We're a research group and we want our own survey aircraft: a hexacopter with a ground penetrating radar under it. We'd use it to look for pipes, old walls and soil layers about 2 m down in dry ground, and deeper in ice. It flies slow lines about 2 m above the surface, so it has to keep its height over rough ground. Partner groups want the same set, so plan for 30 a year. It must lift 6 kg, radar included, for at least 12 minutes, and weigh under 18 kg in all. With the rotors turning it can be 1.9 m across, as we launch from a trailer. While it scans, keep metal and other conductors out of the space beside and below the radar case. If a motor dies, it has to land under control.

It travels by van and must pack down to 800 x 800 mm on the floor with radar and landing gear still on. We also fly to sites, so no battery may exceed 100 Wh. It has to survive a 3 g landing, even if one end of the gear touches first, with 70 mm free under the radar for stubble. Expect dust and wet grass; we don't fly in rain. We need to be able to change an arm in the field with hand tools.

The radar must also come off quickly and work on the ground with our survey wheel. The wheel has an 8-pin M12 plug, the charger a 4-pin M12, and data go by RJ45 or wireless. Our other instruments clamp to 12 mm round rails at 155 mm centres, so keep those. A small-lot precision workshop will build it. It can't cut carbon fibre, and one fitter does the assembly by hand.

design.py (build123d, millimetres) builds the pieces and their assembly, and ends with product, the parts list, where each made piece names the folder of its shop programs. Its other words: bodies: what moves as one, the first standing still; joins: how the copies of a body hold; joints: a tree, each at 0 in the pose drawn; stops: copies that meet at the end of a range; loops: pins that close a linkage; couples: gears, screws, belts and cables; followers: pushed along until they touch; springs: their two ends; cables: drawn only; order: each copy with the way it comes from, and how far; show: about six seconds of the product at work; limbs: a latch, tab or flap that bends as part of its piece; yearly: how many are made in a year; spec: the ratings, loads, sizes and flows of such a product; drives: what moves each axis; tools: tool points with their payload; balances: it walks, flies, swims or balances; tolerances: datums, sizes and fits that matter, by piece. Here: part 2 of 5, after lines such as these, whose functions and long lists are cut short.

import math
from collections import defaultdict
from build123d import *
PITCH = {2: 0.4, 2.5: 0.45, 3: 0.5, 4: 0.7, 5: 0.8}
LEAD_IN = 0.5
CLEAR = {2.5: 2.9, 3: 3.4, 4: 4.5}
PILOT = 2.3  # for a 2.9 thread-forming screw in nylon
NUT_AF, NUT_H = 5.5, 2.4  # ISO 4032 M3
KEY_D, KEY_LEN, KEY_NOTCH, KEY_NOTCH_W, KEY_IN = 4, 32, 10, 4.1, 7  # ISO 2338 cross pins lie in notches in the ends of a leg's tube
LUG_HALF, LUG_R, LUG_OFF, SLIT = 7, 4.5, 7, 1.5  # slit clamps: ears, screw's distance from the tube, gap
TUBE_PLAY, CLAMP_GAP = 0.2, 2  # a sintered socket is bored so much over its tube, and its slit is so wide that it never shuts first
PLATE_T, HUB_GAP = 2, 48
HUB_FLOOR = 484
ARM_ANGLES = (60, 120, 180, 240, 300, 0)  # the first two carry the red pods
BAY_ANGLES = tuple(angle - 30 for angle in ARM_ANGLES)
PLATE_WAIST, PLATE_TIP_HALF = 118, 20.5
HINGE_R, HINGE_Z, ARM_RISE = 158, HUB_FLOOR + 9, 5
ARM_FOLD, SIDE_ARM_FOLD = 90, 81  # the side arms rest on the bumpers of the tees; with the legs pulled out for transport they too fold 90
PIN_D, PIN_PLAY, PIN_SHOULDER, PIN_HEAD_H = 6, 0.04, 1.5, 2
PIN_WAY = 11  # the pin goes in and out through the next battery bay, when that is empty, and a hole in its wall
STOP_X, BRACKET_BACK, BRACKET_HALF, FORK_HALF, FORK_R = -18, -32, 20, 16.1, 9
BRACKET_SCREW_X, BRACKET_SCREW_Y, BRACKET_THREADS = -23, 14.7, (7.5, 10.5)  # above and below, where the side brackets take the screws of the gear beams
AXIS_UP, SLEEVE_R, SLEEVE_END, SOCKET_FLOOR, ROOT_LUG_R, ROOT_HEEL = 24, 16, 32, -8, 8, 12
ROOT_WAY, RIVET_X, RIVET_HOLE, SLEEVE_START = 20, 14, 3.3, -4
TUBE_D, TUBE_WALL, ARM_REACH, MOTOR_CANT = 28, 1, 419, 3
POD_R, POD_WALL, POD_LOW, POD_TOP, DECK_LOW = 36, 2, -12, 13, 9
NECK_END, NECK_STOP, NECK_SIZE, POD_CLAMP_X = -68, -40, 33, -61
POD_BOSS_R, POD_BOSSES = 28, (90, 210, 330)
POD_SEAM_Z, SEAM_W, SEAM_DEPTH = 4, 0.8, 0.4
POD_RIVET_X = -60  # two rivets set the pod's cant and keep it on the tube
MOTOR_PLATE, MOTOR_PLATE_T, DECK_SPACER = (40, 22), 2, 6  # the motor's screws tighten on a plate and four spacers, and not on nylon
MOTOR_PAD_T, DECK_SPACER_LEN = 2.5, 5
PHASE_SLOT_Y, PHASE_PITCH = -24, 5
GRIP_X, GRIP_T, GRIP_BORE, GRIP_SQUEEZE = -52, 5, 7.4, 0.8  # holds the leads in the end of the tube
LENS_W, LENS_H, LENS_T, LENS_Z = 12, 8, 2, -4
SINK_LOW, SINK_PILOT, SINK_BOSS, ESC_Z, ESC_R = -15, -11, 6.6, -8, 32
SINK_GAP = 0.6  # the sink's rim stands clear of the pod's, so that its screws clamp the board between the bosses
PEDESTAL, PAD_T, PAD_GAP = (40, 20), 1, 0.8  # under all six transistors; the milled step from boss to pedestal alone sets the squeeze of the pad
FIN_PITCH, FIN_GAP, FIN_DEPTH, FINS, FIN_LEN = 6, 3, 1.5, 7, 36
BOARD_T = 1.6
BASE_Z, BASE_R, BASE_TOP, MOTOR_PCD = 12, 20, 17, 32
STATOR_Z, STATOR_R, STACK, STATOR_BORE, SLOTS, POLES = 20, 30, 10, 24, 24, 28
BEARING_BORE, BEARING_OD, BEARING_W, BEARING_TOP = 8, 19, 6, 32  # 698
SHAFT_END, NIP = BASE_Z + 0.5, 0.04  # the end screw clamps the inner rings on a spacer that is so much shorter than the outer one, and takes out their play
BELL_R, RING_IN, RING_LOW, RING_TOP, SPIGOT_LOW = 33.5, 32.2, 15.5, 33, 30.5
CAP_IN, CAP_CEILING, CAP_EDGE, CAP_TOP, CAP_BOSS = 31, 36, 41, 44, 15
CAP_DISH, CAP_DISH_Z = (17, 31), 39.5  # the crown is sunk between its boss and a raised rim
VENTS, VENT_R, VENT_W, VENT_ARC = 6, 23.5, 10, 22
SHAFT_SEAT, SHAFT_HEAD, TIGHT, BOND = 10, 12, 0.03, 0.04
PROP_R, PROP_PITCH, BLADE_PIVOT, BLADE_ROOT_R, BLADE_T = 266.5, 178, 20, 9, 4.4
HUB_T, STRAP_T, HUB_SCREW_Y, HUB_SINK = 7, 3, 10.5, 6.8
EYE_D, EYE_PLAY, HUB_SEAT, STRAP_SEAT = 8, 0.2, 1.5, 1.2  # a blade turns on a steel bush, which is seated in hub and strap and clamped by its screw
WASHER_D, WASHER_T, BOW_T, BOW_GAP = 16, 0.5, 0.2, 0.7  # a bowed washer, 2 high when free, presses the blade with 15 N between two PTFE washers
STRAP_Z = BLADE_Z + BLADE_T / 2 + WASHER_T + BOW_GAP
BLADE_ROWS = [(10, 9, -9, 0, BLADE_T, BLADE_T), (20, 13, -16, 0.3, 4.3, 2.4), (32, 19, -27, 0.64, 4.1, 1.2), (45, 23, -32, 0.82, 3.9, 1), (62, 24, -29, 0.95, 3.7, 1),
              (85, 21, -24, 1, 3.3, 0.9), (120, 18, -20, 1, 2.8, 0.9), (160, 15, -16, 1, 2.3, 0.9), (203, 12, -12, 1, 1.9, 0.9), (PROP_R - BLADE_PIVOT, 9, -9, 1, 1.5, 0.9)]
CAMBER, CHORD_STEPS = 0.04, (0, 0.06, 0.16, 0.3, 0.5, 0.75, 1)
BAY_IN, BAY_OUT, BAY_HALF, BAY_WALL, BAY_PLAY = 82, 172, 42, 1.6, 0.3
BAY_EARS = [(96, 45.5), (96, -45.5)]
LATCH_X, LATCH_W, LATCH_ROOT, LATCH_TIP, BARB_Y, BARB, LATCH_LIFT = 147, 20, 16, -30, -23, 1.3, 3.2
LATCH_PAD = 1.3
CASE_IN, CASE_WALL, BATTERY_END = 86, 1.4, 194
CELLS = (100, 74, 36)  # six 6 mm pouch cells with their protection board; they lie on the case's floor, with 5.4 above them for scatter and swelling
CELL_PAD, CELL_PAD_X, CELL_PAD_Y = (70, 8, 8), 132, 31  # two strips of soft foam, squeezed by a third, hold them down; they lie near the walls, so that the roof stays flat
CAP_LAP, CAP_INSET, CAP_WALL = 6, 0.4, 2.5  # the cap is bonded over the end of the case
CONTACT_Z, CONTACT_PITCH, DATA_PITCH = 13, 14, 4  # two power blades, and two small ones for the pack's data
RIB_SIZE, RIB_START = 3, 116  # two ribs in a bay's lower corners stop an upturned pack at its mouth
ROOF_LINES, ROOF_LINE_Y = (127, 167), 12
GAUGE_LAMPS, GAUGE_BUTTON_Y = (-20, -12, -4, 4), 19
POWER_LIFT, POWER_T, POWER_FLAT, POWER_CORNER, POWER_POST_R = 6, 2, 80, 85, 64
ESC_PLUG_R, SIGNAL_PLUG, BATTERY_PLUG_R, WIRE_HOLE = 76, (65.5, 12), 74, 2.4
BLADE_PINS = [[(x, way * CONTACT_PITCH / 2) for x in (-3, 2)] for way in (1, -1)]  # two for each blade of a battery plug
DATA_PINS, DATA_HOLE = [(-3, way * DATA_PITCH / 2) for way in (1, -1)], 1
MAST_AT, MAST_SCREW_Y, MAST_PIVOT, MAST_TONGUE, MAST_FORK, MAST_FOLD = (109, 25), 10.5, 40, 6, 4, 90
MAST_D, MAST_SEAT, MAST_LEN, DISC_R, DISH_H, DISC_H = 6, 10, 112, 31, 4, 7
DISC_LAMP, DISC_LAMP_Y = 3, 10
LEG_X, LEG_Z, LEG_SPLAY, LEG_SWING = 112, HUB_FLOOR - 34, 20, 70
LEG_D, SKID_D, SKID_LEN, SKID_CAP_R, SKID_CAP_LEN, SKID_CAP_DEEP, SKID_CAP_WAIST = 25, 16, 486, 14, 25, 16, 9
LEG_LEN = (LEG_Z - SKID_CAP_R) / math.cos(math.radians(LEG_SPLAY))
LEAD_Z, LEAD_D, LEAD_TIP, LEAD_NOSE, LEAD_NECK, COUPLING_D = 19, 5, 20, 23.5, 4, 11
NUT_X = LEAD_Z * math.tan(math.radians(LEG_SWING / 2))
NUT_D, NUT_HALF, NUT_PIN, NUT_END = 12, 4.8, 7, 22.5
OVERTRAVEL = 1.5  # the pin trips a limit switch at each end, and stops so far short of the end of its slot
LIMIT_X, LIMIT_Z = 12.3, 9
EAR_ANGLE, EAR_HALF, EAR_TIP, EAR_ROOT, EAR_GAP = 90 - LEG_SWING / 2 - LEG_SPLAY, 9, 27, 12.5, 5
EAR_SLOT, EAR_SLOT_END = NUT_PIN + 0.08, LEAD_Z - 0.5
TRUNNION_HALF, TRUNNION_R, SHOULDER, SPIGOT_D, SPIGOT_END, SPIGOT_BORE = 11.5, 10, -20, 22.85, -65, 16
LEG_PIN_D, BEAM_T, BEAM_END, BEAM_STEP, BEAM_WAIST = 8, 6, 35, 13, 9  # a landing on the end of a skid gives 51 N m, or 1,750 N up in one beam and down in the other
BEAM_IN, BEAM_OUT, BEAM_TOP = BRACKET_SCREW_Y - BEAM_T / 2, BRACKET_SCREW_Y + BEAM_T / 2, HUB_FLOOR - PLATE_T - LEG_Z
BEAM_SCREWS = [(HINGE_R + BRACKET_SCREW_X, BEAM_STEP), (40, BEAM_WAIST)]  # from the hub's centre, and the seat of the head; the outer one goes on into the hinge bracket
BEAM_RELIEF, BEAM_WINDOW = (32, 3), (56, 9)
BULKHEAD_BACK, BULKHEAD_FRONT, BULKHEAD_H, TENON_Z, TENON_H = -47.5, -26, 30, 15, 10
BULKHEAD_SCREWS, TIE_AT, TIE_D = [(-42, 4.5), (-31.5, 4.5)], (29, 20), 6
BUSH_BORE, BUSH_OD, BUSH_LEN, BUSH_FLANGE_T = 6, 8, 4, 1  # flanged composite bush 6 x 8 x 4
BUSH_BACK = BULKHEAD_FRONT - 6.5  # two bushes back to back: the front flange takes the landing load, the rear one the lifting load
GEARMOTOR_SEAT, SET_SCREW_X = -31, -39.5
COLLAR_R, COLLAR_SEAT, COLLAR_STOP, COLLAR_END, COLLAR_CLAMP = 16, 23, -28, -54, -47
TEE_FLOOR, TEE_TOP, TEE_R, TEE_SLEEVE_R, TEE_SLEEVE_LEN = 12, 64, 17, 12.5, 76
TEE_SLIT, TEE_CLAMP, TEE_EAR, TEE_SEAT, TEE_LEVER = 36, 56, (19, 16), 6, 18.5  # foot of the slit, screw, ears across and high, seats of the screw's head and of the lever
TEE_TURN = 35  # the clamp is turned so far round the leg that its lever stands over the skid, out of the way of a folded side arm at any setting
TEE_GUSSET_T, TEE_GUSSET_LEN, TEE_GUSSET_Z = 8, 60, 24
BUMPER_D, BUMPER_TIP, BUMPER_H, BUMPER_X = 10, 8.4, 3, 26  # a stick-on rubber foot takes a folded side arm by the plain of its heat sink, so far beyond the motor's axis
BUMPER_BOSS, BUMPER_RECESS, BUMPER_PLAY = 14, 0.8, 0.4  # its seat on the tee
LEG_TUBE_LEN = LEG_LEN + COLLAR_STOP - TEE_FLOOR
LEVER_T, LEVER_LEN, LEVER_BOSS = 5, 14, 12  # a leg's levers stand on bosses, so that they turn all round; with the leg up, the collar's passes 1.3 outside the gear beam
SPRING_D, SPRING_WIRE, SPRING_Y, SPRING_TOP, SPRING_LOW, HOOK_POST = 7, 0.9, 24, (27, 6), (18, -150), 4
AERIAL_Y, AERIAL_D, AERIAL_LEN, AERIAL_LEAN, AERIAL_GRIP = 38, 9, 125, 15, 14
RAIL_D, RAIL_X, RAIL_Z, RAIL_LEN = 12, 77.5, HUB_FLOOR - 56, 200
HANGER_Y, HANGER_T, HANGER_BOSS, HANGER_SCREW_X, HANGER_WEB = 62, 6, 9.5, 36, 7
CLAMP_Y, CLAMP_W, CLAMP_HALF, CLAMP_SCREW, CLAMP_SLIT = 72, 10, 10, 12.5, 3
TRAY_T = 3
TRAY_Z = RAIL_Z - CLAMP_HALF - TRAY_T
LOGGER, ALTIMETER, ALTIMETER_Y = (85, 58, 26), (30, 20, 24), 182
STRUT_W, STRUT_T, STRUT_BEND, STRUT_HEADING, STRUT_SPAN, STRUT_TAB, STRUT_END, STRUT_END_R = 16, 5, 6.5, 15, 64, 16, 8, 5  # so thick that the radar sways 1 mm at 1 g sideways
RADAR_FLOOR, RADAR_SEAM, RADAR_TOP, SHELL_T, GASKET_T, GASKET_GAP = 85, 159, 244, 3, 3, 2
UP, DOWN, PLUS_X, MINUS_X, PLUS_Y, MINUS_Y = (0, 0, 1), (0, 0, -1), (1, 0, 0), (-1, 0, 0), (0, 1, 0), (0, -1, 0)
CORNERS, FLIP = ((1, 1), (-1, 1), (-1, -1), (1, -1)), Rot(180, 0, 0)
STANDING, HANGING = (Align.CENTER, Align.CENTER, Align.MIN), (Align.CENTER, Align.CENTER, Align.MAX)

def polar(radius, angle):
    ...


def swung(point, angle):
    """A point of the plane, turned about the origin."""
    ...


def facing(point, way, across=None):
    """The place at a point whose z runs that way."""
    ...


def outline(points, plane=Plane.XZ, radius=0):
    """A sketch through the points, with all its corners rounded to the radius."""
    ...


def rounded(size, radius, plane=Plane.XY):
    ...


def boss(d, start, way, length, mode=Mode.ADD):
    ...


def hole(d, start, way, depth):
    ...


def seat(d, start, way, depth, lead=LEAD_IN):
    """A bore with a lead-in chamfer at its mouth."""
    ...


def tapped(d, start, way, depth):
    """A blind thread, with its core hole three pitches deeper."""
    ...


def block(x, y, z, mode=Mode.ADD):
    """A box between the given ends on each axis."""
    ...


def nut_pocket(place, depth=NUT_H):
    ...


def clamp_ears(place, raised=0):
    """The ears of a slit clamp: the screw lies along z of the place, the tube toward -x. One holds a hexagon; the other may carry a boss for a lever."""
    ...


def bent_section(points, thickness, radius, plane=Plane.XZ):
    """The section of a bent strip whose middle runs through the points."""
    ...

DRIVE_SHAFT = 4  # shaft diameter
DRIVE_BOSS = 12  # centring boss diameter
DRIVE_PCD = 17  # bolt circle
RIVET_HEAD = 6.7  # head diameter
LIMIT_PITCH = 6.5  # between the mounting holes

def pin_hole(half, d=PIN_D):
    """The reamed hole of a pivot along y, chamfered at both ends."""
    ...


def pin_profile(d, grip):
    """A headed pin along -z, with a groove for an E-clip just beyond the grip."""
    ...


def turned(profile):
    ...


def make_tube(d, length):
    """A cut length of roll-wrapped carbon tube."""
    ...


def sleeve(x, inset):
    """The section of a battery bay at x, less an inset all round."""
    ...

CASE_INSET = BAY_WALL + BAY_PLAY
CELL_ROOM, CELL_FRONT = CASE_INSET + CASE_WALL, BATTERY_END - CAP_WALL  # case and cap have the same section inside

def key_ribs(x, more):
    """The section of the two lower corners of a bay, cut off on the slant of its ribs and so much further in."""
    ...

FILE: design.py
def make_battery_bay():
    roof = HUB_GAP - BAY_WALL
    with BuildPart() as bay:
        extrude(sleeve(BAY_IN, 0), BAY_OUT - BAY_IN)
        for x, y in BAY_EARS:
            boss(7.6, (x, y, 0), UP, HUB_GAP)
            block((x - 3, x + 3), (y, math.copysign(BAY_HALF - 1, y)), (0, HUB_GAP))
            hole(PILOT, (x, y, 0), UP, 11)
            hole(PILOT, (x, y, HUB_GAP), DOWN, 11)
        extrude(sleeve(BAY_IN + 2, BAY_WALL), BAY_OUT, mode=Mode.SUBTRACT)
        extrude(rounded((26, 78), 3, Plane((101, 0, 0))), HUB_GAP, mode=Mode.SUBTRACT)  # room for screw heads in the plates
        block((BAY_IN, BAY_IN + 2), (-16, 16), (CONTACT_Z - 7, CONTACT_Z + 7), Mode.SUBTRACT)
        extrude(key_ribs(RIB_START, 0) & sleeve(RIB_START, 0), BAY_OUT - BAY_PLAY - RIB_START, dir=PLUS_X)
        with Locations(Rot(0, 0, ARM_ANGLES[0] - BAY_ANGLES[1])):
            hole(PIN_WAY, (HINGE_R, BRACKET_HALF, HINGE_Z - HUB_FLOOR), PLUS_Y, 2 * BRACKET_HALF)
        with BuildSketch(Plane.XY.offset(HUB_GAP)):  # panel lines in the roof
            with Locations(*((x, 0) for x in ROOF_LINES)):
                Rectangle(SEAM_W, 2 * BAY_HALF - 8)
            with Locations((PLATE_WAIST, ROOF_LINE_Y), (PLATE_WAIST, -ROOF_LINE_Y)):
                Rectangle(ROOF_LINES[0] - PLATE_WAIST, SEAM_W, align=(Align.MIN, Align.CENTER))
        extrude(amount=-SEAM_DEPTH, mode=Mode.SUBTRACT)
        with BuildSketch(Plane.XY.offset(HUB_GAP)):  # slits that free the latch, with reliefs at its root
            for way in (1, -1):
                with Locations((LATCH_X + way * (LATCH_W + 1.2) / 2, LATCH_TIP - 1.2)):
                    Rectangle(1.2, LATCH_ROOT - LATCH_TIP + 1.2, align=(Align.CENTER, Align.MIN))
                with Locations((LATCH_X + way * (LATCH_W / 2 + 5), LATCH_ROOT)):
                    SlotOverall(12, 3)
            with Locations((LATCH_X, LATCH_TIP)):
                Rectangle(LATCH_W + 2.4, 3.5, align=(Align.CENTER, Align.MAX))
        extrude(amount=-BAY_WALL, mode=Mode.SUBTRACT)
        barb = [(LATCH_X - 3, roof), (LATCH_X - 3, roof - BAY_PLAY - BARB), (LATCH_X - 1.5, roof - BAY_PLAY - BARB), (LATCH_X + 3, roof)]
        extrude(outline(barb, Plane.XZ.offset(-BARB_Y)), 4, both=True)
        pad = HUB_GAP + LATCH_PAD
        lip = [(LATCH_TIP, HUB_GAP), (LATCH_ROOT + 12, HUB_GAP), (LATCH_ROOT + 6, pad), (LATCH_TIP + 2, pad), (LATCH_TIP - 1, pad + 2), (LATCH_TIP - 2.5, pad + 1)]
        extrude(outline(lip, Plane.YZ.offset(LATCH_X)), LATCH_W / 2, both=True)
    return bay.part


def make_battery_case():
    top, end = HUB_GAP - CASE_INSET, BAY_OUT + CAP_LAP
    with BuildPart() as case:
        extrude(sleeve(CASE_IN, CASE_INSET) - key_ribs(CASE_IN, BAY_PLAY), end - CASE_IN, dir=PLUS_X)
        chamfer(case.edges().group_by(Axis.X)[0], LEAD_IN)
        extrude(sleeve(end, CELL_ROOM) - key_ribs(end, BAY_PLAY + CASE_WALL), end - CASE_IN - CASE_WALL, dir=MINUS_X, mode=Mode.SUBTRACT)
        block((CASE_IN, CASE_IN + CASE_WALL), (-13.2, 13.2), (CONTACT_Z - 6.2, CONTACT_Z + 6.2), Mode.SUBTRACT)
        block((LATCH_X - 3.5, LATCH_X + 4), (BARB_Y - 5, BARB_Y + 5), (top - CASE_WALL, top), Mode.SUBTRACT)  # the latch drops in here
    return case.part


def make_battery_cap():
    with BuildPart() as cap:
        extrude(sleeve(BAY_OUT, CAP_INSET), BATTERY_END - BAY_OUT)
        chamfer(cap.edges().group_by(Axis.X)[-1], 2)
        extrude(sleeve(BAY_OUT, CASE_INSET - BAY_PLAY), CAP_LAP, mode=Mode.SUBTRACT)
        extrude(sleeve(BAY_OUT, CELL_ROOM), CELL_FRONT - BAY_OUT, mode=Mode.SUBTRACT)
        for y in GAUGE_LAMPS:
            block((BATTERY_END - 3, BATTERY_END), (y - 1.7, y + 1.7), (HUB_GAP / 2 - 4.2, HUB_GAP / 2 + 4.2), Mode.SUBTRACT)
        hole(10.4, (BATTERY_END, GAUGE_BUTTON_Y, HUB_GAP / 2), MINUS_X, 3)
        for way in (1, -1):  # finger grips
            boss(8, (BAY_OUT + 11, way * (BAY_HALF + 2.6), 10), UP, HUB_GAP - 20, Mode.SUBTRACT)
    return cap.part


CONTACTS = [(way * pitch / 2, thick, high) for pitch, thick, high in ((CONTACT_PITCH, 1, 6.6), (DATA_PITCH, 0.6, 3)) for way in (1, -1)]


def make_cell_pack():
    with BuildPart() as pack:
        extrude(rounded(CELLS[1:], 2, Plane((CELL_FRONT, 0, CELL_ROOM + CELLS[2] / 2), x_dir=PLUS_Y, z_dir=PLUS_X)), -CELLS[0])
        block((CASE_IN, CELL_FRONT - CELLS[0]), (-13, 13), (CONTACT_Z - 6, CONTACT_Z + 6))
        for y, thick, high in CONTACTS:
            with Locations((CASE_IN + 4.5, y, CONTACT_Z)):
                Box(9, thick + 0.1, high + 0.8, mode=Mode.SUBTRACT)
        for y in GAUGE_LAMPS:
            block((CELL_FRONT, BATTERY_END - 0.3), (y - 1.5, y + 1.5), (HUB_GAP / 2 - 4, HUB_GAP / 2 + 4))
        boss(10, (CELL_FRONT, GAUGE_BUTTON_Y, HUB_GAP / 2), PLUS_X, 2.3)
    return pack.part


def make_cell_pad():
    with BuildPart() as pad:
        extrude(rounded(CELL_PAD, 2), CELL_PAD[2])
    return pad.part


def make_blade_plug():
    foot = POWER_LIFT + POWER_T
    with BuildPart() as plug:
        block((BATTERY_PLUG_R - 6, POWER_FLAT), (-14, 14), (foot, CONTACT_Z + 5))
        for y, thick, high in CONTACTS:
            block((POWER_FLAT, CASE_IN + 8), (y - thick / 2, y + thick / 2), (CONTACT_Z - high / 2, CONTACT_Z + high / 2))
        for d, pins in ((WIRE_HOLE, BLADE_PINS[0] + BLADE_PINS[1]), (DATA_HOLE, DATA_PINS)):
            for x, y in pins:
                boss(d - 0.25, (BATTERY_PLUG_R + x, y, foot), DOWN, POWER_T + 1.5)
    return plug.part


# ---------------------------------------------------------------- Pod and motor

POD_CLAMP = facing((POD_CLAMP_X, 0, -TUBE_D / 2 - LUG_OFF), PLUS_Y, DOWN)
MOTOR_SCREWS = [polar(MOTOR_PCD / 2, 45 + 90 * k) for k in range(4)]
POD_SCREWS = [polar(POD_BOSS_R, angle) for angle in POD_BOSSES]


def make_motor_pod():
    def neck(x, width, height, radius):
        return rounded((width, height), radius, Plane.YZ.offset(x))

    with BuildPart() as pod:
        boss(2 * POD_R, (0, 0, POD_LOW), UP, POD_TOP - POD_LOW)
        chamfer(pod.edges().group_by(Axis.Z)[-1], 1.5)
        with BuildSketch(Plane.XY.offset(POD_SEAM_Z)):  # seam round the pod
            Circle(POD_R)
            Circle(POD_R - SEAM_DEPTH, mode=Mode.SUBTRACT)
        extrude(amount=SEAM_W, mode=Mode.SUBTRACT)
        extrude(neck(NECK_END, NECK_SIZE, NECK_SIZE, 12), NECK_STOP - NECK_END)
        loft([neck(NECK_STOP, NECK_SIZE, NECK_SIZE, 12), neck(4 - STATOR_R, NECK_SIZE + 8, -2 * POD_LOW - 2, 5)])
        clamp_ears(POD_CLAMP)
        hole(2 * (POD_R - POD_WALL), (0, 0, DECK_LOW), DOWN, 2 * POD_TOP)
        hole(2 * POD_R - 1, (0, 0, POD_LOW), DOWN, 5)
        seat(TUBE_D + TUBE_PLAY, (NECK_END, 0, 0), PLUS_X, NECK_STOP - NECK_END)
        hole(2 * DECK_LOW - 1, (NECK_STOP, 0, 0), PLUS_X, 10)
        block((NECK_END, NECK_STOP - 4), (-CLAMP_GAP / 2, CLAMP_GAP / 2), (0, -2 * TUBE_D), Mode.SUBTRACT)
        for way in (1, -1):
            hole(RIVET_HOLE, (POD_RIVET_X, 0, 0), (0, way, 0), NECK_SIZE)
            hole(RIVET_HEAD + 0.5, (POD_RIVET_X, way * SLEEVE_R, 0), (0, way, 0), 1)
        for angle in POD_BOSSES:
            boss(SINK_BOSS, (*polar(POD_BOSS_R, angle), DECK_LOW), DOWN, DECK_LOW - ESC_Z - BOARD_T)
            with Locations(Rot(0, 0, angle)):
                block((POD_BOSS_R, POD_R - 1), (-0.8, 0.8), (ESC_Z + BOARD_T, DECK_LOW))
            hole(PILOT, (*polar(POD_BOSS_R, angle), ESC_Z), UP, 14)
        hole(2 * BASE_R + 0.3, (0, 0, BASE_Z), UP, 2)  # centres the motor
        hole(BEARING_OD - 3, (0, 0, DECK_LOW), UP, 5)
        for x, y in MOTOR_SCREWS:
            hole(DECK_SPACER + 0.2, (x, y, DECK_LOW), UP, 5)
        extrude(rounded((3 * PHASE_PITCH + 1, 5), 2, Plane((0, PHASE_SLOT_Y, DECK_LOW))), 5, mode=Mode.SUBTRACT)
        extrude(rounded((LENS_W + 0.2, LENS_H + 0.2), 1, Plane((POD_R, 0, LENS_Z), x_dir=PLUS_Y, z_dir=PLUS_X)), -4, mode=Mode.SUBTRACT)
    return pod.part


def motor_ring(thickness, screw_hole):
    with BuildPart() as ring:
        with BuildSketch():
            Circle(MOTOR_PLATE[0] / 2)
            Circle(MOTOR_PLATE[1] / 2, mode=Mode.SUBTRACT)
            with Locations(*MOTOR_SCREWS):
                Circle(screw_hole / 2, mode=Mode.SUBTRACT)
        extrude(amount=thickness)
    return ring.part


def make_motor_plate():
    return motor_ring(MOTOR_PLATE_T, CLEAR[3])


def make_motor_pad():  # 60 Shore A
    return motor_ring(MOTOR_PAD_T, DECK_SPACER)


def make_cable_clamp():  # slit, so that it opens round finished leads
    with BuildPart() as clamp:
        add(make_ring(TUBE_D - 2 * TUBE_WALL + GRIP_SQUEEZE, GRIP_BORE, GRIP_T))
        block((0, TUBE_D), (-SLIT / 2, SLIT / 2), (0, GRIP_T), Mode.SUBTRACT)
    return clamp.part


def make_pod_lens():
    with BuildPart() as lens:
        extrude(rounded((LENS_W, LENS_H), 1), LENS_T)
    return lens.part


FIN_GAPS = [(k - (FINS - 1) / 2) * FIN_PITCH for k in range(FINS)]
PEDESTAL_Y = POD_SCREWS[-1][1] + (PEDESTAL[1] - SINK_BOSS) / 2


def make_heat_sink():  # closes the pod from below
    (x, y), ledge = POD_SCREWS[-1], POD_LOW - SINK_GAP
    with BuildPart() as sink:
        boss(2 * POD_R - 1.4, (0, 0, SINK_LOW), UP, ledge - SINK_LOW)
        boss(2 * (POD_R - POD_WALL) - 0.6, (0, 0, ledge), UP, SINK_PILOT - ledge)
        with BuildSketch(Plane.XY.offset(SINK_PILOT)) as pedestal:  # it runs out into the two bosses beside it
            with Locations((0, PEDESTAL_Y)):
                Rectangle(*PEDESTAL)
            with Locations((0, y)):
                SlotCenterToCenter(2 * x, SINK_BOSS)
            fillet(pedestal.vertices().filter_by(lambda corner: corner.Y > y and abs(corner.X) < x - 1), 3.2)
        extrude(amount=ESC_Z - PAD_GAP - SINK_PILOT)
        for at in POD_SCREWS:
            boss(SINK_BOSS, (*at, SINK_PILOT), UP, ESC_Z - SINK_PILOT)
            hole(CLEAR[3], (*at, SINK_LOW), UP, ESC_Z - SINK_LOW)
        with BuildSketch(Plane.XY.offset(SINK_LOW)):
            with Locations(*((0, across) for across in FIN_GAPS)):
                SlotOverall(FIN_LEN, FIN_GAP)
        extrude(amount=FIN_DEPTH, mode=Mode.SUBTRACT)
    return sink.part


def make_thermal_pad():  # as it is cut, before it is squeezed
    with BuildPart() as pad:
        extrude(rounded(PEDESTAL, 3.2), PAD_T)
    return pad.part


def make_speed_controller():
    with BuildPart() as board:
        boss(2 * ESC_R, (0, 0, 0), UP, BOARD_T)
        with Locations(*POD_SCREWS):
            Hole(1.6)
    return board.part


BASE_OUTSIDE = [(STATOR_BORE / 2 - 0.5, RING_TOP), (STATOR_BORE / 2, RING_TOP - 0.5), (STATOR_BORE / 2, STATOR_Z), (STATOR_BORE / 2 + 2, STATOR_Z), (STATOR_BORE / 2 + 2, BASE_TOP),
                (BASE_R, BASE_TOP), (BASE_R, BASE_Z + 0.4), (BASE_R - 0.4, BASE_Z)]
BASE_INSIDE = [(BEARING_OD / 2 + 0.4, BASE_Z), (BEARING_OD / 2, BASE_Z + 0.4), (BEARING_OD / 2, BEARING_TOP), (BEARING_OD / 2 - 1.5, BEARING_TOP), (BEARING_OD / 2 - 1.5, RING_TOP)]
SPACER_LEN = BEARING_TOP - BASE_Z - 2 * BEARING_W
SPACER_OD, SPACER_ID = BEARING_OD - 0.1, BEARING_OD - 3
INNER_LEN, INNER_OD, INNER_ID, INNER_COLLAR = SPACER_LEN - NIP, 11, BEARING_BORE + 0.1, (SPACER_ID - 0.6, 3, 5)  # the collar keeps it in line until the shaft goes in
SHAFT_PROFILE = [(BEARING_BORE / 2 - 0.4, SHAFT_END), (BEARING_BORE / 2, SHAFT_END + 0.4), (BEARING_BORE / 2, BEARING_TOP), ((SHAFT_SEAT + TIGHT) / 2 - 0.3, BEARING_TOP),
                 ((SHAFT_SEAT + TIGHT) / 2, BEARING_TOP + 0.6), ((SHAFT_SEAT + TIGHT) / 2, CAP_TOP), (SHAFT_HEAD / 2, CAP_TOP), (SHAFT_HEAD / 2, STRAP_Z - 0.4), (SHAFT_HEAD / 2 - 0.4, STRAP_Z)]
SHAFT_THREAD = 6.5
CAP_OUTSIDE = [(RING_IN - 0.3, SPIGOT_LOW), (RING_IN - BOND, SPIGOT_LOW + 0.6), (RING_IN - BOND, RING_TOP), (BELL_R - 0.6, RING_TOP), (BELL_R, RING_TOP + 0.6), (BELL_R, CAP_EDGE - 1),
               (BELL_R - 1, CAP_EDGE), (CAP_DISH[0], CAP_EDGE), (CAP_BOSS, CAP_TOP)]
CAP_INSIDE = [(SHAFT_SEAT / 2 + 0.4, CAP_TOP), (SHAFT_SEAT / 2, CAP_TOP - 0.4), (SHAFT_SEAT / 2, CAP_CEILING), (CAP_IN, CAP_CEILING), (CAP_IN, SPIGOT_LOW)]


def make_motor_base():
    with BuildPart() as base:
        revolve(outline(BASE_OUTSIDE + BASE_INSIDE), Axis.Z)
        for x, y in MOTOR_SCREWS:
            hole(3, (x, y, BASE_Z), UP, BASE_TOP - BASE_Z)
    return base.part


def make_ring(outside, inside, height):
    with BuildPart() as ring:
        boss(outside, (0, 0, 0), UP, height)
        hole(inside, (0, 0, 0), UP, height)
    return ring.part


def make_bearing_spacer():
    return make_ring(SPACER_OD, SPACER_ID, SPACER_LEN)


def make_inner_spacer():
    d, low, high = INNER_COLLAR
    with BuildPart() as spacer:
        boss(INNER_OD, (0, 0, 0), UP, INNER_LEN)
        boss(d, (0, 0, low), UP, high - low)
        seat(INNER_ID, (0, 0, INNER_LEN), DOWN, INNER_LEN, 0.3)
    return spacer.part


def make_motor_shaft():
    with BuildPart() as shaft:
        revolve(outline([(0, SHAFT_END), *SHAFT_PROFILE, (0, STRAP_Z)]), Axis.Z)
        tapped(5, (0, 0, SHAFT_END), UP, SHAFT_THREAD + 2)
        tapped(4, (0, 0, STRAP_Z), DOWN, SHAFT_THREAD)
    return shaft.part

def make_bell_cap():
    with BuildPart() as cap:
        revolve(outline(CAP_OUTSIDE + CAP_INSIDE), Axis.Z)
        with BuildSketch(Plane.XY.offset(CAP_DISH_Z)):
            Circle(CAP_DISH[1])
            Circle(CAP_DISH[0], mode=Mode.SUBTRACT)
        extrude(amount=CAP_TOP - CAP_DISH_Z, mode=Mode.SUBTRACT)
        with BuildSketch(Plane.XY.offset(CAP_CEILING)):
            with PolarLocations(0, VENTS):
                SlotArc(Edge.make_circle(VENT_R, start_angle=-VENT_ARC / 2, end_angle=VENT_ARC / 2), VENT_W)
        extrude(amount=CAP_TOP, mode=Mode.SUBTRACT)
        for way in (1, -1):
            hole(3, (0, way * HUB_SCREW_Y, CAP_CEILING), UP, CAP_TOP)
    return cap.part


def make_flux_ring():
    return make_ring(2 * BELL_R, 2 * RING_IN, RING_TOP - RING_LOW)


def make_magnet_ring():
    with BuildPart() as magnets:
        with BuildSketch():
            Circle(RING_IN - BOND)
            Circle(STATOR_R + 0.5, mode=Mode.SUBTRACT)
            with PolarLocations(STATOR_R + 0.9, POLES):
                Rectangle(1.8, 1, mode=Mode.SUBTRACT)
        extrude(amount=SPIGOT_LOW - STATOR_Z)
    return magnets.part


def make_stator_stack():
    with BuildPart() as stack:
        with BuildSketch():
            Circle(STATOR_R)
            Circle(STATOR_R - 1.4, mode=Mode.SUBTRACT)
            with PolarLocations(STATOR_R, SLOTS, 180 / SLOTS):
                Rectangle(5, 1.6, mode=Mode.SUBTRACT)
            with PolarLocations(22, SLOTS):
                Rectangle(14, 2.4)
            Circle(16)
            Circle(STATOR_BORE / 2 + 0.03, mode=Mode.SUBTRACT)
        extrude(amount=STACK)
    return stack.part


def make_stator_windings():
    with BuildPart() as coils:
        with BuildSketch(Plane.XY.offset(-2.4)):
            with PolarLocations(0, SLOTS):
                Polygon((16.4, -1.9), (28.2, -3.3), (28.2, 3.3), (16.4, 1.9), align=None)
        extrude(amount=STACK + 4.8)
        with BuildSketch(Plane.XY.offset(-2.4)):  # links between the coils
            Circle(18)
            Circle(16.2, mode=Mode.SUBTRACT)
        extrude(amount=1.6)
        with BuildSketch():
            with PolarLocations(22, SLOTS):
                Rectangle(14, 2.4)
        extrude(amount=STACK, mode=Mode.SUBTRACT)
    return coils.part


# ---------------------------------------------------------------- Propeller

def make_blade_hub():
    with BuildPart() as hub:
        with BuildSketch() as plan:
            SlotCenterToCenter(2 * BLADE_PIVOT, 2 * BLADE_ROOT_R)
            Circle(CAP_BOSS)
            fillet(plan.vertices().filter_by(lambda corner: abs(corner.X) < CAP_BOSS - 1 and abs(corner.Y) > 1), 4)
            Circle(SHAFT_HEAD / 2 + 0.05, mode=Mode.SUBTRACT)
            with GridLocations(2 * BLADE_PIVOT, 0, 2, 1):
                Circle(2, mode=Mode.SUBTRACT)
        extrude(amount=HUB_T)
        with Locations((0, HUB_SCREW_Y, HUB_T), (0, -HUB_SCREW_Y, HUB_T)):
            CounterSinkHole(CLEAR[3] / 2, HUB_SINK / 2, counter_sink_angle=90)
        for way in (1, -1):
            hole(EYE_D, (way * BLADE_PIVOT, 0, HUB_T), DOWN, HUB_SEAT)
    return hub.part


def make_blade_strap():
    with BuildPart() as strap:
        with BuildSketch():
            SlotCenterToCenter(2 * BLADE_PIVOT, 2 * BLADE_ROOT_R)
            with GridLocations(BLADE_PIVOT, 0, 3, 1):
                Circle(2.1, mode=Mode.SUBTRACT)
        extrude(amount=STRAP_T)
        for way in (1, -1):
            hole(EYE_D, (way * BLADE_PIVOT, 0, 0), UP, STRAP_SEAT)
    return strap.part


EYE_BUSH_LOW = CAP_TOP + HUB_T - HUB_SEAT
EYE_BUSH_LEN, EYE_BUSH_R, EYE_BUSH_BORE = STRAP_Z + STRAP_SEAT - EYE_BUSH_LOW, (EYE_D - PIN_PLAY) / 2, 4.2
EYE_BUSH_PROFILE = [(EYE_BUSH_R - 0.3, EYE_BUSH_LEN), (EYE_BUSH_R, EYE_BUSH_LEN - 0.3), (EYE_BUSH_R, 0.3), (EYE_BUSH_R - 0.3, 0)]


def make_blade_bush():  # takes a blade's 1.2 kN in double shear
    return turned([(EYE_BUSH_BORE / 2, 0), (EYE_BUSH_BORE / 2, EYE_BUSH_LEN), *EYE_BUSH_PROFILE])


def make_bowed_washer():  # as it sits, with its crown down and its two ends on the strap
    r, rise = WASHER_D / 2, BOW_GAP - BOW_T
    with BuildPart() as washer:
        with BuildSketch(Plane.XZ):
            with BuildLine():
                ThreePointArc((-r, rise), (0, 0), (r, rise))
                Line((r, rise), (r, BOW_GAP))
                ThreePointArc((r, BOW_GAP), (0, BOW_T), (-r, BOW_GAP))
                Line((-r, BOW_GAP), (-r, rise))
            make_face()
        extrude(amount=WASHER_D, both=True)
        add(make_ring(WASHER_D - 0.05, EYE_D + EYE_PLAY, BOW_GAP), mode=Mode.INTERSECT)
    return washer.part


def blade_rows(count=25):
    """Rows at even steps, on curves through the given ones that never overshoot them."""
    spans = list(zip(BLADE_ROWS, BLADE_ROWS[1:]))
    rates = [[(v - u) / (b[0] - a[0]) for u, v in zip(a, b)] for a, b in spans]
    slopes = [rates[0], *([2 * p * q / (p + q) if p * q > 0 else 0 for p, q in zip(a, b)] for a, b in zip(rates, rates[1:])), rates[-1]]
    rows = []
    for i in range(count):
        x = BLADE_ROWS[0][0] + (BLADE_ROWS[-1][0] - BLADE_ROWS[0][0]) * i / (count - 1)
        k = max(n for n, (a, b) in enumerate(spans) if a[0] <= x)
        (a, b), h = spans[k], spans[k][1][0] - spans[k][0][0]
        t = (x - a[0]) / h
        rows.append([(1 + 2 * t) * (1 - t) ** 2 * u + t * (1 - t) ** 2 * h * p + t * t * (3 - 2 * t) * v + t * t * (t - 1) * h * q for u, v, p, q in zip(a, b, slopes[k], slopes[k + 1])])
    return rows


def blade_section(row, hand, side):
    """A curve across the chord from the leading edge: the back (1), the face (-1) or the camber line (0)."""
    x, lead, trail, share, thick, edge = row
    slope = math.tan(share * math.atan(PROP_PITCH / (2 * math.pi * (x + BLADE_PIVOT))))
    points = []
    for s in CHORD_STEPS:
        y = lead + s * (trail - lead)
        fullness = 2.6 * math.sqrt(s) * (1 - s)
        points.append((x, hand * y, y * slope + share * (1 + 4 * CAMBER * (lead - trail) * s * (1 - s)) + side * (edge + (thick - edge) * fullness) / 2))
    return Edge.make_spline(points, parameters=list(CHORD_STEPS))


def blade_root():
    with BuildPart() as root:
        with BuildSketch():
            Circle(BLADE_ROOT_R)
            Rectangle(BLADE_ROWS[0][0], 2 * BLADE_ROOT_R, align=(Align.MIN, Align.CENTER))
            Circle((EYE_D + EYE_PLAY) / 2, mode=Mode.SUBTRACT)
        extrude(amount=BLADE_T / 2, both=True)
    return root.part


def make_blade(hand):
    root, sections = blade_root(), []
    for row in blade_rows():
        back, face = blade_section(row, hand, 1), blade_section(row, hand, -1)
        sections.append(Wire([back, Edge.make_line(back @ 1, face @ 1), face, Edge.make_line(face @ 0, back @ 0)]))
    with BuildPart() as blade:
        add(Solid.make_loft(sections))
        add(root)
    return blade.part


def make_blade_ccw():
    return make_blade(1)


def make_blade_cw():
    return make_blade(-1)


# ---------------------------------------------------------------- GNSS masts

MAST_EARS = facing((0, 0, MAST_PIVOT), PLUS_Y, DOWN)


def make_mast_base():
    with BuildPart() as base:
        with BuildSketch():
            SlotCenterToCenter(2 * MAST_SCREW_Y, 10, rotation=90)
        extrude(amount=5)
        loft([rounded((16, 2 * LUG_HALF), 4), rounded((11, 12), 3, Plane.XY.offset(MAST_PIVOT / 2)), rounded((2 * LUG_HALF, 2 * LUG_HALF), 1, Plane.XY.offset(MAST_PIVOT - 9))], ruled=True)
        block((-LUG_HALF, LUG_HALF), (-LUG_HALF, LUG_HALF), (MAST_PIVOT - 9, MAST_PIVOT))
        boss(2 * LUG_HALF, (0, -LUG_HALF, MAST_PIVOT), PLUS_Y, 2 * LUG_HALF)
        boss(2 * LUG_R, (0, -LUG_HALF, MAST_PIVOT), MINUS_Y, NUT_H)
        nut_pocket(MAST_EARS * Pos(0, 0, -LUG_HALF - NUT_H))  # holds the screw's head
        block((-LUG_HALF, LUG_HALF), (-MAST_FORK - 0.15, MAST_FORK + 0.15), (MAST_PIVOT - MAST_TONGUE - 0.1, MAST_PIVOT + LUG_HALF), Mode.SUBTRACT)
        block((-LUG_HALF, LUG_HALF), (-SLIT / 2, SLIT / 2), (MAST_PIVOT - 16, MAST_PIVOT), Mode.SUBTRACT)  # lets the lever draw the cheeks together
        hole(3.2, (0, -LUG_HALF, MAST_PIVOT), PLUS_Y, 2 * LUG_HALF)
        for way in (1, -1):
            hole(CLEAR[3], (0, way * MAST_SCREW_Y, 0), UP, 5)
            nut_pocket(Pos(0, way * MAST_SCREW_Y, 5 - NUT_H))
    return base.part


def make_mast_foot():
    with BuildPart() as foot:
        with BuildSketch(Plane.XZ):
            Circle(MAST_TONGUE)
            Rectangle(2 * MAST_TONGUE, MAST_SEAT, align=(Align.CENTER, Align.MIN))
            Rectangle(MAST_TONGUE, MAST_TONGUE, align=Align.MAX)  # heel that stops the mast upright
            Circle(1.6, mode=Mode.SUBTRACT)
        extrude(amount=MAST_FORK, both=True)
        with Locations((0, 0, LUG_HALF + 0.8)):
            Cone(MAST_TONGUE, 4.4, 18, align=STANDING)
        seat(MAST_D + 0.2, (0, 0, LUG_HALF + 18.8), DOWN, LUG_HALF + 18.8 - MAST_SEAT, 0.3)
    return foot.part


def make_mast_dish():
    with BuildPart() as dish:
        revolve(outline([(0, 0), (MAST_D / 2 + 0.1, 0), (MAST_D / 2 + 0.1, -12), (4.4, -12), (6, 0), (DISC_R - 3, 1), (DISC_R, DISH_H - 1), (DISC_R, DISH_H), (0, DISH_H)]), Axis.Z)
        hole(4, (10, 0, 0), UP, DISH_H)
    return dish.part


def make_gnss_antenna():
    with BuildPart() as disc:
        with BuildSketch(Plane.XZ):
            with BuildLine():
                Polyline((0, DISC_H), (0, 0), (DISC_R, 0), (DISC_R, 2))
                Spline((DISC_R, 2), (DISC_R - 5, DISC_H - 1.5), (0, DISC_H), tangents=((0, 1), (-1, 0)))
            make_face()
        revolve(axis=Axis.Z)
        hole(DISC_LAMP, (0, DISC_LAMP_Y, DISC_H), DOWN, 1)
    return disc.part


def make_clamp_lever():
    with BuildPart() as lever:
        with BuildSketch():
            Circle(5)
            with Locations((LEVER_LEN - 2, 0)):
                Circle(2)
            Polygon((1, -4.5), (LEVER_LEN - 2, -2), (LEVER_LEN - 2, 2), (1, 4.5), align=None)
            Circle(CLEAR[3] / 2, mode=Mode.SUBTRACT)
        extrude(amount=LEVER_T)
        nut_pocket(Pos(0, 0, LEVER_T - NUT_H))
    return lever.part


# ---------------------------------------------------------------- Retracts and legs

def beam_web():
    """What the laser cuts of a gear beam, seen from aft; z is from the legs' pivots. The step at each end clears the raised leg's collar."""
    half = [(TIE_AT[0] - 1, BEAM_TOP), (BEAM_END, BEAM_TOP - 6), (BEAM_END, BEAM_STEP), (19.5, BEAM_STEP), (18.5, 3), (6, -11), (-8, -11), (-17, -1), (BULKHEAD_BACK - 3, -1), (BULKHEAD_BACK - 15, BEAM_WAIST)]
    with BuildSketch() as web:
        add(outline([(LEG_X + x, z) for x, z in half] + [(-LEG_X - x, z) for x, z in half[::-1]], Plane.XY, 1))
        with Locations((0, BEAM_TOP)):  # clears the middle grommet
            SlotOverall(BEAM_RELIEF[0], 2 * BEAM_RELIEF[1], mode=Mode.SUBTRACT)
        with Locations((0, (BEAM_WAIST + BEAM_TOP - BEAM_RELIEF[1]) / 2)):
            SlotOverall(*BEAM_WINDOW, mode=Mode.SUBTRACT)
        for way in (1, -1):
            with Locations((way * LEG_X, LEAD_Z)):
                SlotCenterToCenter(2 * (NUT_X + OVERTRAVEL), NUT_PIN + 0.3, mode=Mode.SUBTRACT)
            with Locations((way * (LEG_X + (BULKHEAD_BACK + BULKHEAD_FRONT) / 2), TENON_Z)):
                Rectangle(BULKHEAD_FRONT - BULKHEAD_BACK + 0.3, TENON_H + 0.3, mode=Mode.SUBTRACT)
    return web.sketch


LIMIT_SCREWS = [way * LIMIT_X + k * LIMIT_PITCH / 2 for way in (1, -1) for k in (1, -1)]
BEAM_CROSS_HOLES = [(way * (LEG_X + x), z) for way in (1, -1) for x, z in (*BULKHEAD_SCREWS, TIE_AT)]


def make_gear_beam():  # a plate on edge, screwed up through its height
    web = beam_web()
    with BuildPart() as beam:
        extrude(Plane.XZ.offset(-BEAM_IN) * web, BEAM_T, dir=PLUS_Y)
        for way in (1, -1):
            hole(LEG_PIN_D, (way * LEG_X, BEAM_IN, 0), PLUS_Y, BEAM_T)
            for x, z in BEAM_SCREWS:
                hole(CLEAR[3], (way * x, BRACKET_SCREW_Y, z), UP, BEAM_TOP - z)
        for x, z in BEAM_CROSS_HOLES:
            hole(CLEAR[3], (x, BEAM_IN, z), PLUS_Y, BEAM_T)
        for x in LIMIT_SCREWS:  # each beam carries the switches of one leg
            hole(2, (x - LEG_X, BEAM_IN, LIMIT_Z), PLUS_Y, BEAM_T)
    return beam.part


GEARMOTOR_SCREWS = [(y, LEAD_Z + z) for y, z in (polar(DRIVE_PCD / 2, 45), polar(DRIVE_PCD / 2, 225))]


def make_bulkhead():
    length = (BULKHEAD_BACK, BULKHEAD_FRONT)
    with BuildPart() as bulkhead:
        block(length, (-BEAM_IN, BEAM_IN), (0, BULKHEAD_H))
        block(length, (-BRACKET_SCREW_Y, BRACKET_SCREW_Y), (TENON_Z - TENON_H / 2, TENON_Z + TENON_H / 2))
        seat(BUSH_OD, (BULKHEAD_FRONT, 0, LEAD_Z), MINUS_X, BULKHEAD_FRONT - BUSH_BACK)
        seat(DRIVE_BOSS + 0.1, (BULKHEAD_BACK, 0, LEAD_Z), PLUS_X, BUSH_BACK - BULKHEAD_BACK)
        for y, z in GEARMOTOR_SCREWS:
            hole(CLEAR[2.5], (BULKHEAD_BACK, y, z), PLUS_X, BULKHEAD_FRONT - BULKHEAD_BACK)
            hole(5, (BULKHEAD_FRONT, y, z), MINUS_X, BULKHEAD_FRONT - GEARMOTOR_SEAT)
        for x, z in BULKHEAD_SCREWS:
            for way in (1, -1):
                tapped(3, (x, way * BEAM_IN, z), (0, -way, 0), 7)
    return bulkhead.part


JOURNAL_R = (BUSH_BORE - PIN_PLAY) / 2
JOURNAL_END = BULKHEAD_FRONT + BUSH_FLANGE_T + 0.1  # a washer and nut against this shoulder pass the landing load to the bush's flange
COUPLING_BACK, COUPLING_FRONT, COUPLING_DEEP = BULKHEAD_BACK + 2.5, BUSH_BACK - BUSH_FLANGE_T - 0.1, 9.7
LEAD_RELIEF = JOURNAL_END + 1.5 * PITCH[LEAD_D]
LEAD_PROFILE = [(COUPLING_D / 2, COUPLING_BACK), (COUPLING_D / 2, COUPLING_FRONT), (JOURNAL_R, COUPLING_FRONT), (JOURNAL_R, JOURNAL_END), (LEAD_D / 2, JOURNAL_END), (LEAD_D / 2, LEAD_TIP - 0.6),
                (LEAD_D / 2 - 0.6, LEAD_TIP), (LEAD_D / 2 - 0.6, LEAD_NOSE)]


def make_lead_screw():  # M5, run in lithium grease with MoS2
    with BuildPart() as screw:
        revolve(outline([(0, COUPLING_BACK), *LEAD_PROFILE, (0, LEAD_NOSE)]), Axis.Z)
        with BuildSketch(Plane.XY.offset(JOURNAL_END)):  # thread relief
            Circle(JOURNAL_R)
            Circle(LEAD_NECK / 2, mode=Mode.SUBTRACT)
        extrude(amount=LEAD_RELIEF - JOURNAL_END, mode=Mode.SUBTRACT)
        hole(DRIVE_SHAFT + 0.03, (0, 0, COUPLING_BACK), UP, COUPLING_DEEP)
        hole(3, (0, 0, SET_SCREW_X), PLUS_X, COUPLING_D)
    return screw.part


NUT_PROFILE = [(NUT_PIN / 2 - 0.4, NUT_END), (NUT_PIN / 2, NUT_END - 0.4), (NUT_PIN / 2, NUT_HALF), (NUT_D / 2, NUT_HALF)]


def make_travelling_pin():
    with BuildPart() as pin:
        revolve(outline([(0, NUT_END), *NUT_PROFILE, *((r, -z) for r, z in NUT_PROFILE[::-1]), (0, -NUT_END)]), Axis.Z)
        hole(LEAD_D, (-NUT_D, 0, 0), PLUS_X, 2 * NUT_D)
    return pin.part


def make_trunnion():  # the leg runs along -z
    with BuildPart() as trunnion:
        with BuildSketch(Plane.XZ) as side:
            with BuildLine():
                ear = [swung(p, EAR_ANGLE) for p in ((EAR_TIP - 2, -EAR_HALF), (EAR_TIP, 2 - EAR_HALF), (EAR_TIP, EAR_HALF - 2), (EAR_TIP - 2, EAR_HALF))]
                knee = (TRUNNION_HALF, (TRUNNION_HALF * polar(1, EAR_ANGLE)[1] - EAR_HALF) / polar(1, EAR_ANGLE)[0])
                Polyline(polar(TRUNNION_R, 171), (-TRUNNION_HALF, SHOULDER / 2), (-TRUNNION_HALF, SHOULDER), (TRUNNION_HALF, SHOULDER), knee, *ear, polar(TRUNNION_R, 123))
                CenterArc((0, 0), TRUNNION_R, 123, 48)
            make_face()
            fillet(side.vertices().sort_by_distance(knee)[0], 5.2)
            with Locations(polar(EAR_SLOT_END + EAR_HALF, EAR_ANGLE)):
                SlotCenterToCenter(2 * EAR_HALF, EAR_SLOT, rotation=EAR_ANGLE, mode=Mode.SUBTRACT)
        extrude(amount=TRUNNION_HALF, both=True)
        pin_hole(TRUNNION_HALF, LEG_PIN_D)
        with Locations(Rot(0, -EAR_ANGLE, 0)):
            block((EAR_ROOT, 2 * EAR_TIP), (-EAR_GAP, EAR_GAP), (-EAR_TIP, EAR_TIP), Mode.SUBTRACT)
        boss(SPIGOT_D, (0, 0, SHOULDER), DOWN, SHOULDER - SPIGOT_END)
        chamfer(trunnion.edges().group_by(Axis.Z)[0], 0.4)
        hole(SPIGOT_BORE, (0, 0, SPIGOT_END), UP, SHOULDER - SPIGOT_END)
        hole(KEY_D, (0, -TRUNNION_HALF, COLLAR_STOP - KEY_IN), PLUS_Y, 2 * TRUNNION_HALF)
    return trunnion.part


def make_leg_pin():
    return turned(pin_profile(LEG_PIN_D, 2 * BEAM_OUT))


def make_beam_tie():
    return make_ring(TIE_D, 3, 2 * BEAM_IN)


COLLAR_EARS = facing((LEG_D / 2 + LUG_OFF, 0, COLLAR_CLAMP), MINUS_Y, PLUS_X)
TEE_EARS = Rot(0, 0, TEE_TURN) * facing((0, LEG_D / 2 + LUG_OFF, TEE_CLAMP), PLUS_X, PLUS_Y)
SPRING_EARS = facing((-LEG_D / 2 - LUG_OFF, 0, 0), MINUS_Y, MINUS_X)
FOLDED_ARM = Pos(0, 0, LEG_LEN) * Rot(0, LEG_SPLAY, 0) * Pos(HINGE_R - LEG_X, 0, HINGE_Z - LEG_Z) * Rot(0, SIDE_ARM_FOLD - ARM_RISE, 0)  # a side arm's hinge, from the tee
BUMPER_SEAT = FOLDED_ARM * Pos(ARM_REACH + BUMPER_X, 0, AXIS_UP + SINK_LOW - BUMPER_H)  # it faces the heat sink


def make_leg_collar():
    with BuildPart() as collar:
        boss(2 * COLLAR_R, (0, 0, SHOULDER), DOWN, SHOULDER - COLLAR_END)
        chamfer(collar.edges().filter_by(GeomType.CIRCLE), 1)
        clamp_ears(COLLAR_EARS, LEVER_BOSS)
        seat(COLLAR_SEAT, (0, 0, SHOULDER), DOWN, SHOULDER - COLLAR_END)
        seat(LEG_D + TUBE_PLAY, (0, 0, COLLAR_END), UP, COLLAR_STOP - COLLAR_END)
        block((0, 2 * COLLAR_R), (-CLAMP_GAP / 2, CLAMP_GAP / 2), (COLLAR_END, COLLAR_STOP - 3), Mode.SUBTRACT)
        hole(KEY_D + 0.2, (0, -COLLAR_R, COLLAR_STOP - KEY_IN), PLUS_Y, 2 * COLLAR_R)
    return collar.part


def make_leg_tube():
    """Its maker notches it across at its top for the trunnion's pin, and at its foot for the tee's; they keep the skid fore and aft."""
    with BuildPart() as tube:
        add(make_tube(LEG_D, LEG_TUBE_LEN))
        for z, way in ((LEG_TUBE_LEN, PLUS_Y), (0, PLUS_X)):
            with BuildSketch(Plane((0, 0, z), x_dir=UP, z_dir=way)):
                SlotOverall(2 * KEY_NOTCH, KEY_NOTCH_W)
            extrude(amount=LEG_D, both=True, mode=Mode.SUBTRACT)
    return tube.part


def make_tee():
    across, high = TEE_EAR
    with BuildPart() as tee:
        boss(2 * TEE_SLEEVE_R, (0, -TEE_SLEEVE_LEN / 2, 0), PLUS_Y, TEE_SLEEVE_LEN)
        chamfer(tee.edges().filter_by(GeomType.CIRCLE), 1)
        revolve(outline([(0, -6), (TEE_SLEEVE_R - 2, -6), (TEE_R, TEE_FLOOR - 2), (TEE_R, TEE_TOP - 1), (TEE_R - 1, TEE_TOP), (0, TEE_TOP)]), Axis.Z)
        foot, head = (TEE_GUSSET_LEN / 2, TEE_SLEEVE_R - 2), (TEE_R - 2, TEE_GUSSET_Z)
        extrude(outline([foot, head, (-head[0], head[1]), (-foot[0], foot[1])], Plane.YZ), TEE_GUSSET_T / 2, both=True)
        extrude(rounded((20, high), 4, Plane(TEE_EARS * Pos(-5, 0, 0))), across / 2, both=True)  # ears
        with Locations(TEE_EARS):
            boss(2 * LUG_R, (0, 0, 0), UP, TEE_LEVER)
            hole(CLEAR[3], (0, 0, -TEE_R), UP, TEE_R + TEE_LEVER)
        nut_pocket(TEE_EARS * Pos(0, 0, -TEE_SEAT) * FLIP, TEE_R)
        with Locations(BUMPER_SEAT):
            boss(BUMPER_BOSS, (0, 0, BUMPER_RECESS), DOWN, TEE_R - LEG_D / 2)
            seat(BUMPER_D + BUMPER_PLAY, (0, 0, BUMPER_RECESS), DOWN, BUMPER_RECESS, 0.3)
        seat(SKID_D + TUBE_PLAY, (0, -TEE_SLEEVE_LEN / 2, 0), PLUS_Y, TEE_SLEEVE_LEN)
        seat(LEG_D + TUBE_PLAY, (0, 0, TEE_TOP), DOWN, TEE_TOP - TEE_FLOOR)
        with BuildSketch(Plane.XZ.rotated((0, 0, TEE_TURN))):  # the slit ends in a round
            with Locations((0, TEE_TOP)):
                SlotOverall(2 * (TEE_TOP - TEE_SLIT), CLAMP_GAP, rotation=90)
        extrude(amount=-2 * TEE_R, mode=Mode.SUBTRACT)
        hole(KEY_D + 0.1, (-TEE_R, 0, TEE_FLOOR + KEY_IN), PLUS_X, 2 * TEE_R)
    return tee.part


def make_arm_bumper():
    with BuildPart() as bumper:
        Cone(BUMPER_TIP / 2, BUMPER_D / 2, BUMPER_H, align=HANGING)
    return bumper.part


def make_skid_cap():
    r, length = SKID_CAP_R, SKID_CAP_LEN
    with BuildPart() as cap:
        with BuildSketch(Plane.XZ):
            with BuildLine():
                Polyline((0, length), (0, SKID_CAP_DEEP), (SKID_D / 2 - 0.2, SKID_CAP_DEEP), (SKID_D / 2 - 0.2, 0), (r - 3, 0), (r - 0.6, 4), (r, SKID_CAP_WAIST), (r - 0.7, SKID_CAP_WAIST + 1), (r - 1, 17))
                Spline((r - 1, 17), (r - 5, length - 1.5), (0, length), tangents=((-0.1, 1), (-1, 0)))
            make_face()
        revolve(axis=Axis.Z)
    return cap.part


def make_spring_collar():
    x = SPRING_LOW[0]
    with BuildPart() as collar:
        boss(LEG_D + 5, (0, 0, -6), UP, 12)
        clamp_ears(SPRING_EARS)
        extrude(outline([(4, 10), (12, 4), (x + 4, SPRING_Y - 9), (x + 4, SPRING_Y - 4.5), (x - 4, SPRING_Y - 4.5)], Plane.XY), 4, both=True)
        boss(HOOK_POST, (x, SPRING_Y - 5, 0), PLUS_Y, 10)
        boss(6, (x, SPRING_Y + 4.5, 0), PLUS_Y, 1.5)
        seat(LEG_D + TUBE_PLAY, (0, 0, -6), UP, 12)
        block((0, -LEG_D - 5), (-CLAMP_GAP / 2, CLAMP_GAP / 2), (-6, 6), Mode.SUBTRACT)
    return collar.part


AERIAL = Pos(TIE_AT[0], AERIAL_Y, 12) * Rot(0, 180 - AERIAL_LEAN, 0)


def make_aerial_bracket():
    x, z = TIE_AT
    with BuildPart() as bracket:
        block((x - 7, x + 6), (BEAM_OUT, AERIAL_Y + 7), (z - 6, z + 7))
        block((x - 7, x + 6), (BEAM_OUT, BEAM_OUT + 4), (z, BEAM_TOP - 0.3))  # the bottom plate keeps it from turning
        for cheek in ((BEAM_OUT, SPRING_Y - 4.5), (SPRING_Y + 4.5, SPRING_Y + 7.5)):
            block((SPRING_TOP[0] - 4, SPRING_TOP[0] + 4), cheek, (SPRING_TOP[1] - 4, z))
        boss(HOOK_POST, (SPRING_TOP[0], SPRING_Y - 5, SPRING_TOP[1]), PLUS_Y, 10)
        with Locations(AERIAL * Pos(0, 0, -6)):
            Cylinder(AERIAL_D / 2 + 2, AERIAL_GRIP + 6, align=STANDING)
        with Locations(AERIAL):
            Cylinder(AERIAL_D / 2 + 0.1, AERIAL_GRIP, align=STANDING, mode=Mode.SUBTRACT)
            Cylinder(2, 40, mode=Mode.SUBTRACT)
        hole(CLEAR[3], (x, BEAM_OUT, z), PLUS_Y, 4)
        hole(6.4, (x, BEAM_OUT + 4, z), PLUS_Y, AERIAL_Y)
    return bracket.part


def make_aerial():
    with BuildPart() as aerial:
        revolve(outline([(0, 0), (AERIAL_D / 2, 0), (AERIAL_D / 2, 20), (AERIAL_D / 2 + 1, 24), (AERIAL_D / 2, AERIAL_LEN - 1), (AERIAL_D / 2 - 1, AERIAL_LEN), (0, AERIAL_LEN)]), Axis.Z)
    return aerial.part


SPRING_FROM, SPRING_TO = (Vector(x, SPRING_Y, z) for x, z in (SPRING_TOP, swung(SPRING_LOW, LEG_SPLAY)))
SPRING_LEN = round((SPRING_TO - SPRING_FROM).length - HOOK_POST, 1)


def make_assist_spring():
    return make_ring(SPRING_D, SPRING_D - 2 * SPRING_WIRE, SPRING_LEN)


# ---------------------------------------------------------------- Payload frame

HANGER_H = HUB_FLOOR - PLATE_T - RAIL_Z


def make_hanger():
    """A truss from the hub's bottom plate to the two rails; drawn flat, with the rails on y = 0."""
    x, top, web = HANGER_SCREW_X, HANGER_H, HANGER_WEB
    with BuildPart() as hanger:
        with BuildSketch() as truss:
            Polygon((-RAIL_X, -web), (RAIL_X, -web), (RAIL_X, web), (x + web, top), (-x - web, top), (-RAIL_X, web), align=None)
            with GridLocations(2 * RAIL_X, 0, 2, 1):
                Circle(HANGER_BOSS)
            fillet(truss.vertices().filter_by(lambda corner: RAIL_X - web < abs(corner.X) < RAIL_X - 0.5), 4)
            with GridLocations(2 * RAIL_X, 0, 2, 1):
                Circle(RAIL_D / 2 + 0.1, mode=Mode.SUBTRACT)
            with GridLocations(42, 0, 3, 1):
                SlotOverall(34, web, mode=Mode.SUBTRACT)
            add(outline([(0, web + 4), (x - 4, top - web), (4 - x, top - web)], Plane.XY, 3.5), mode=Mode.SUBTRACT)
            for way in (1, -1):
                add(outline([(way * 4, web + 1), (way * (RAIL_X - 9), web + 1), (way * (x + 1), top - 9)], Plane.XY, 3.5), mode=Mode.SUBTRACT)
        extrude(amount=HANGER_T)
        for way in (1, -1):
            tapped(3, (way * x, top, HANGER_T / 2), MINUS_Y, 7.5)
    return hanger.part


def make_rail_clamp():
    """Drawn flat about the rail; one screw along y carries strut and tray and draws the slit shut."""
    back = -CLAMP_SCREW - 5
    with BuildPart() as clamp:
        with BuildSketch():
            Circle(CLAMP_HALF)
            Rectangle(-back, 2 * CLAMP_HALF, align=(Align.MAX, Align.CENTER))
            Circle(RAIL_D / 2 + 0.03, mode=Mode.SUBTRACT)
            Rectangle(-back, CLAMP_SLIT, align=(Align.MAX, Align.CENTER), mode=Mode.SUBTRACT)
        extrude(amount=CLAMP_W)
        hole(CLEAR[4], (-CLAMP_SCREW, 0, CLAMP_W / 2), MINUS_Y, CLAMP_HALF)
        hole(4, (-CLAMP_SCREW, 0, CLAMP_W / 2), PLUS_Y, CLAMP_HALF)
    return clamp.part


TRAY_HOLES = [(x * (RAIL_X - CLAMP_SCREW), y * CLAMP_Y) for x, y in CORNERS]


def make_payload_tray():
    x, y = RAIL_X - 3, CLAMP_Y + 9
    right = [(x, -y), (x, -HANGER_Y), (50, -40), (50, 40), (x, HANGER_Y), (x, y), (26, y), (16, ALTIMETER_Y + 12)]
    with BuildPart() as tray:
        extrude(outline(right + [(-a, b) for a, b in right[::-1]], Plane.XY, 5), TRAY_T)
        with BuildSketch():
            with Locations((0, 2 - CLAMP_Y)), GridLocations(34, 0, 3, 1):
                SlotOverall(26, 9)
            with GridLocations(44, 92, 2, 2):
                SlotOverall(34, 18)
            with Locations(*TRAY_HOLES):
                Circle(CLEAR[4] / 2)
            with Locations((0, ALTIMETER_Y - 40)):
                SlotOverall(40, 12, rotation=90)
        extrude(amount=TRAY_T, mode=Mode.SUBTRACT)
    return tray.part


STRUT_H = TRAY_Z - RADAR_TOP
STRUT_LINE = [(-STRUT_END, STRUT_H - STRUT_T / 2), (STRUT_TAB, STRUT_H - STRUT_T / 2), (STRUT_SPAN - STRUT_TAB, STRUT_T / 2), (STRUT_SPAN + STRUT_END, STRUT_T / 2)]

def make_strut():
    with BuildPart() as strut:
        extrude(bent_section(STRUT_LINE, STRUT_T, STRUT_BEND), STRUT_W / 2, both=True)
        fillet([edge for k in (0, -1) for edge in strut.edges().filter_by(Axis.Z).group_by(Axis.X)[k]], STRUT_END_R)
        hole(CLEAR[4], (0, 0, STRUT_H), DOWN, STRUT_T)
        hole(CLEAR[4], (STRUT_SPAN, 0, 0), UP, STRUT_T)
    return strut.part
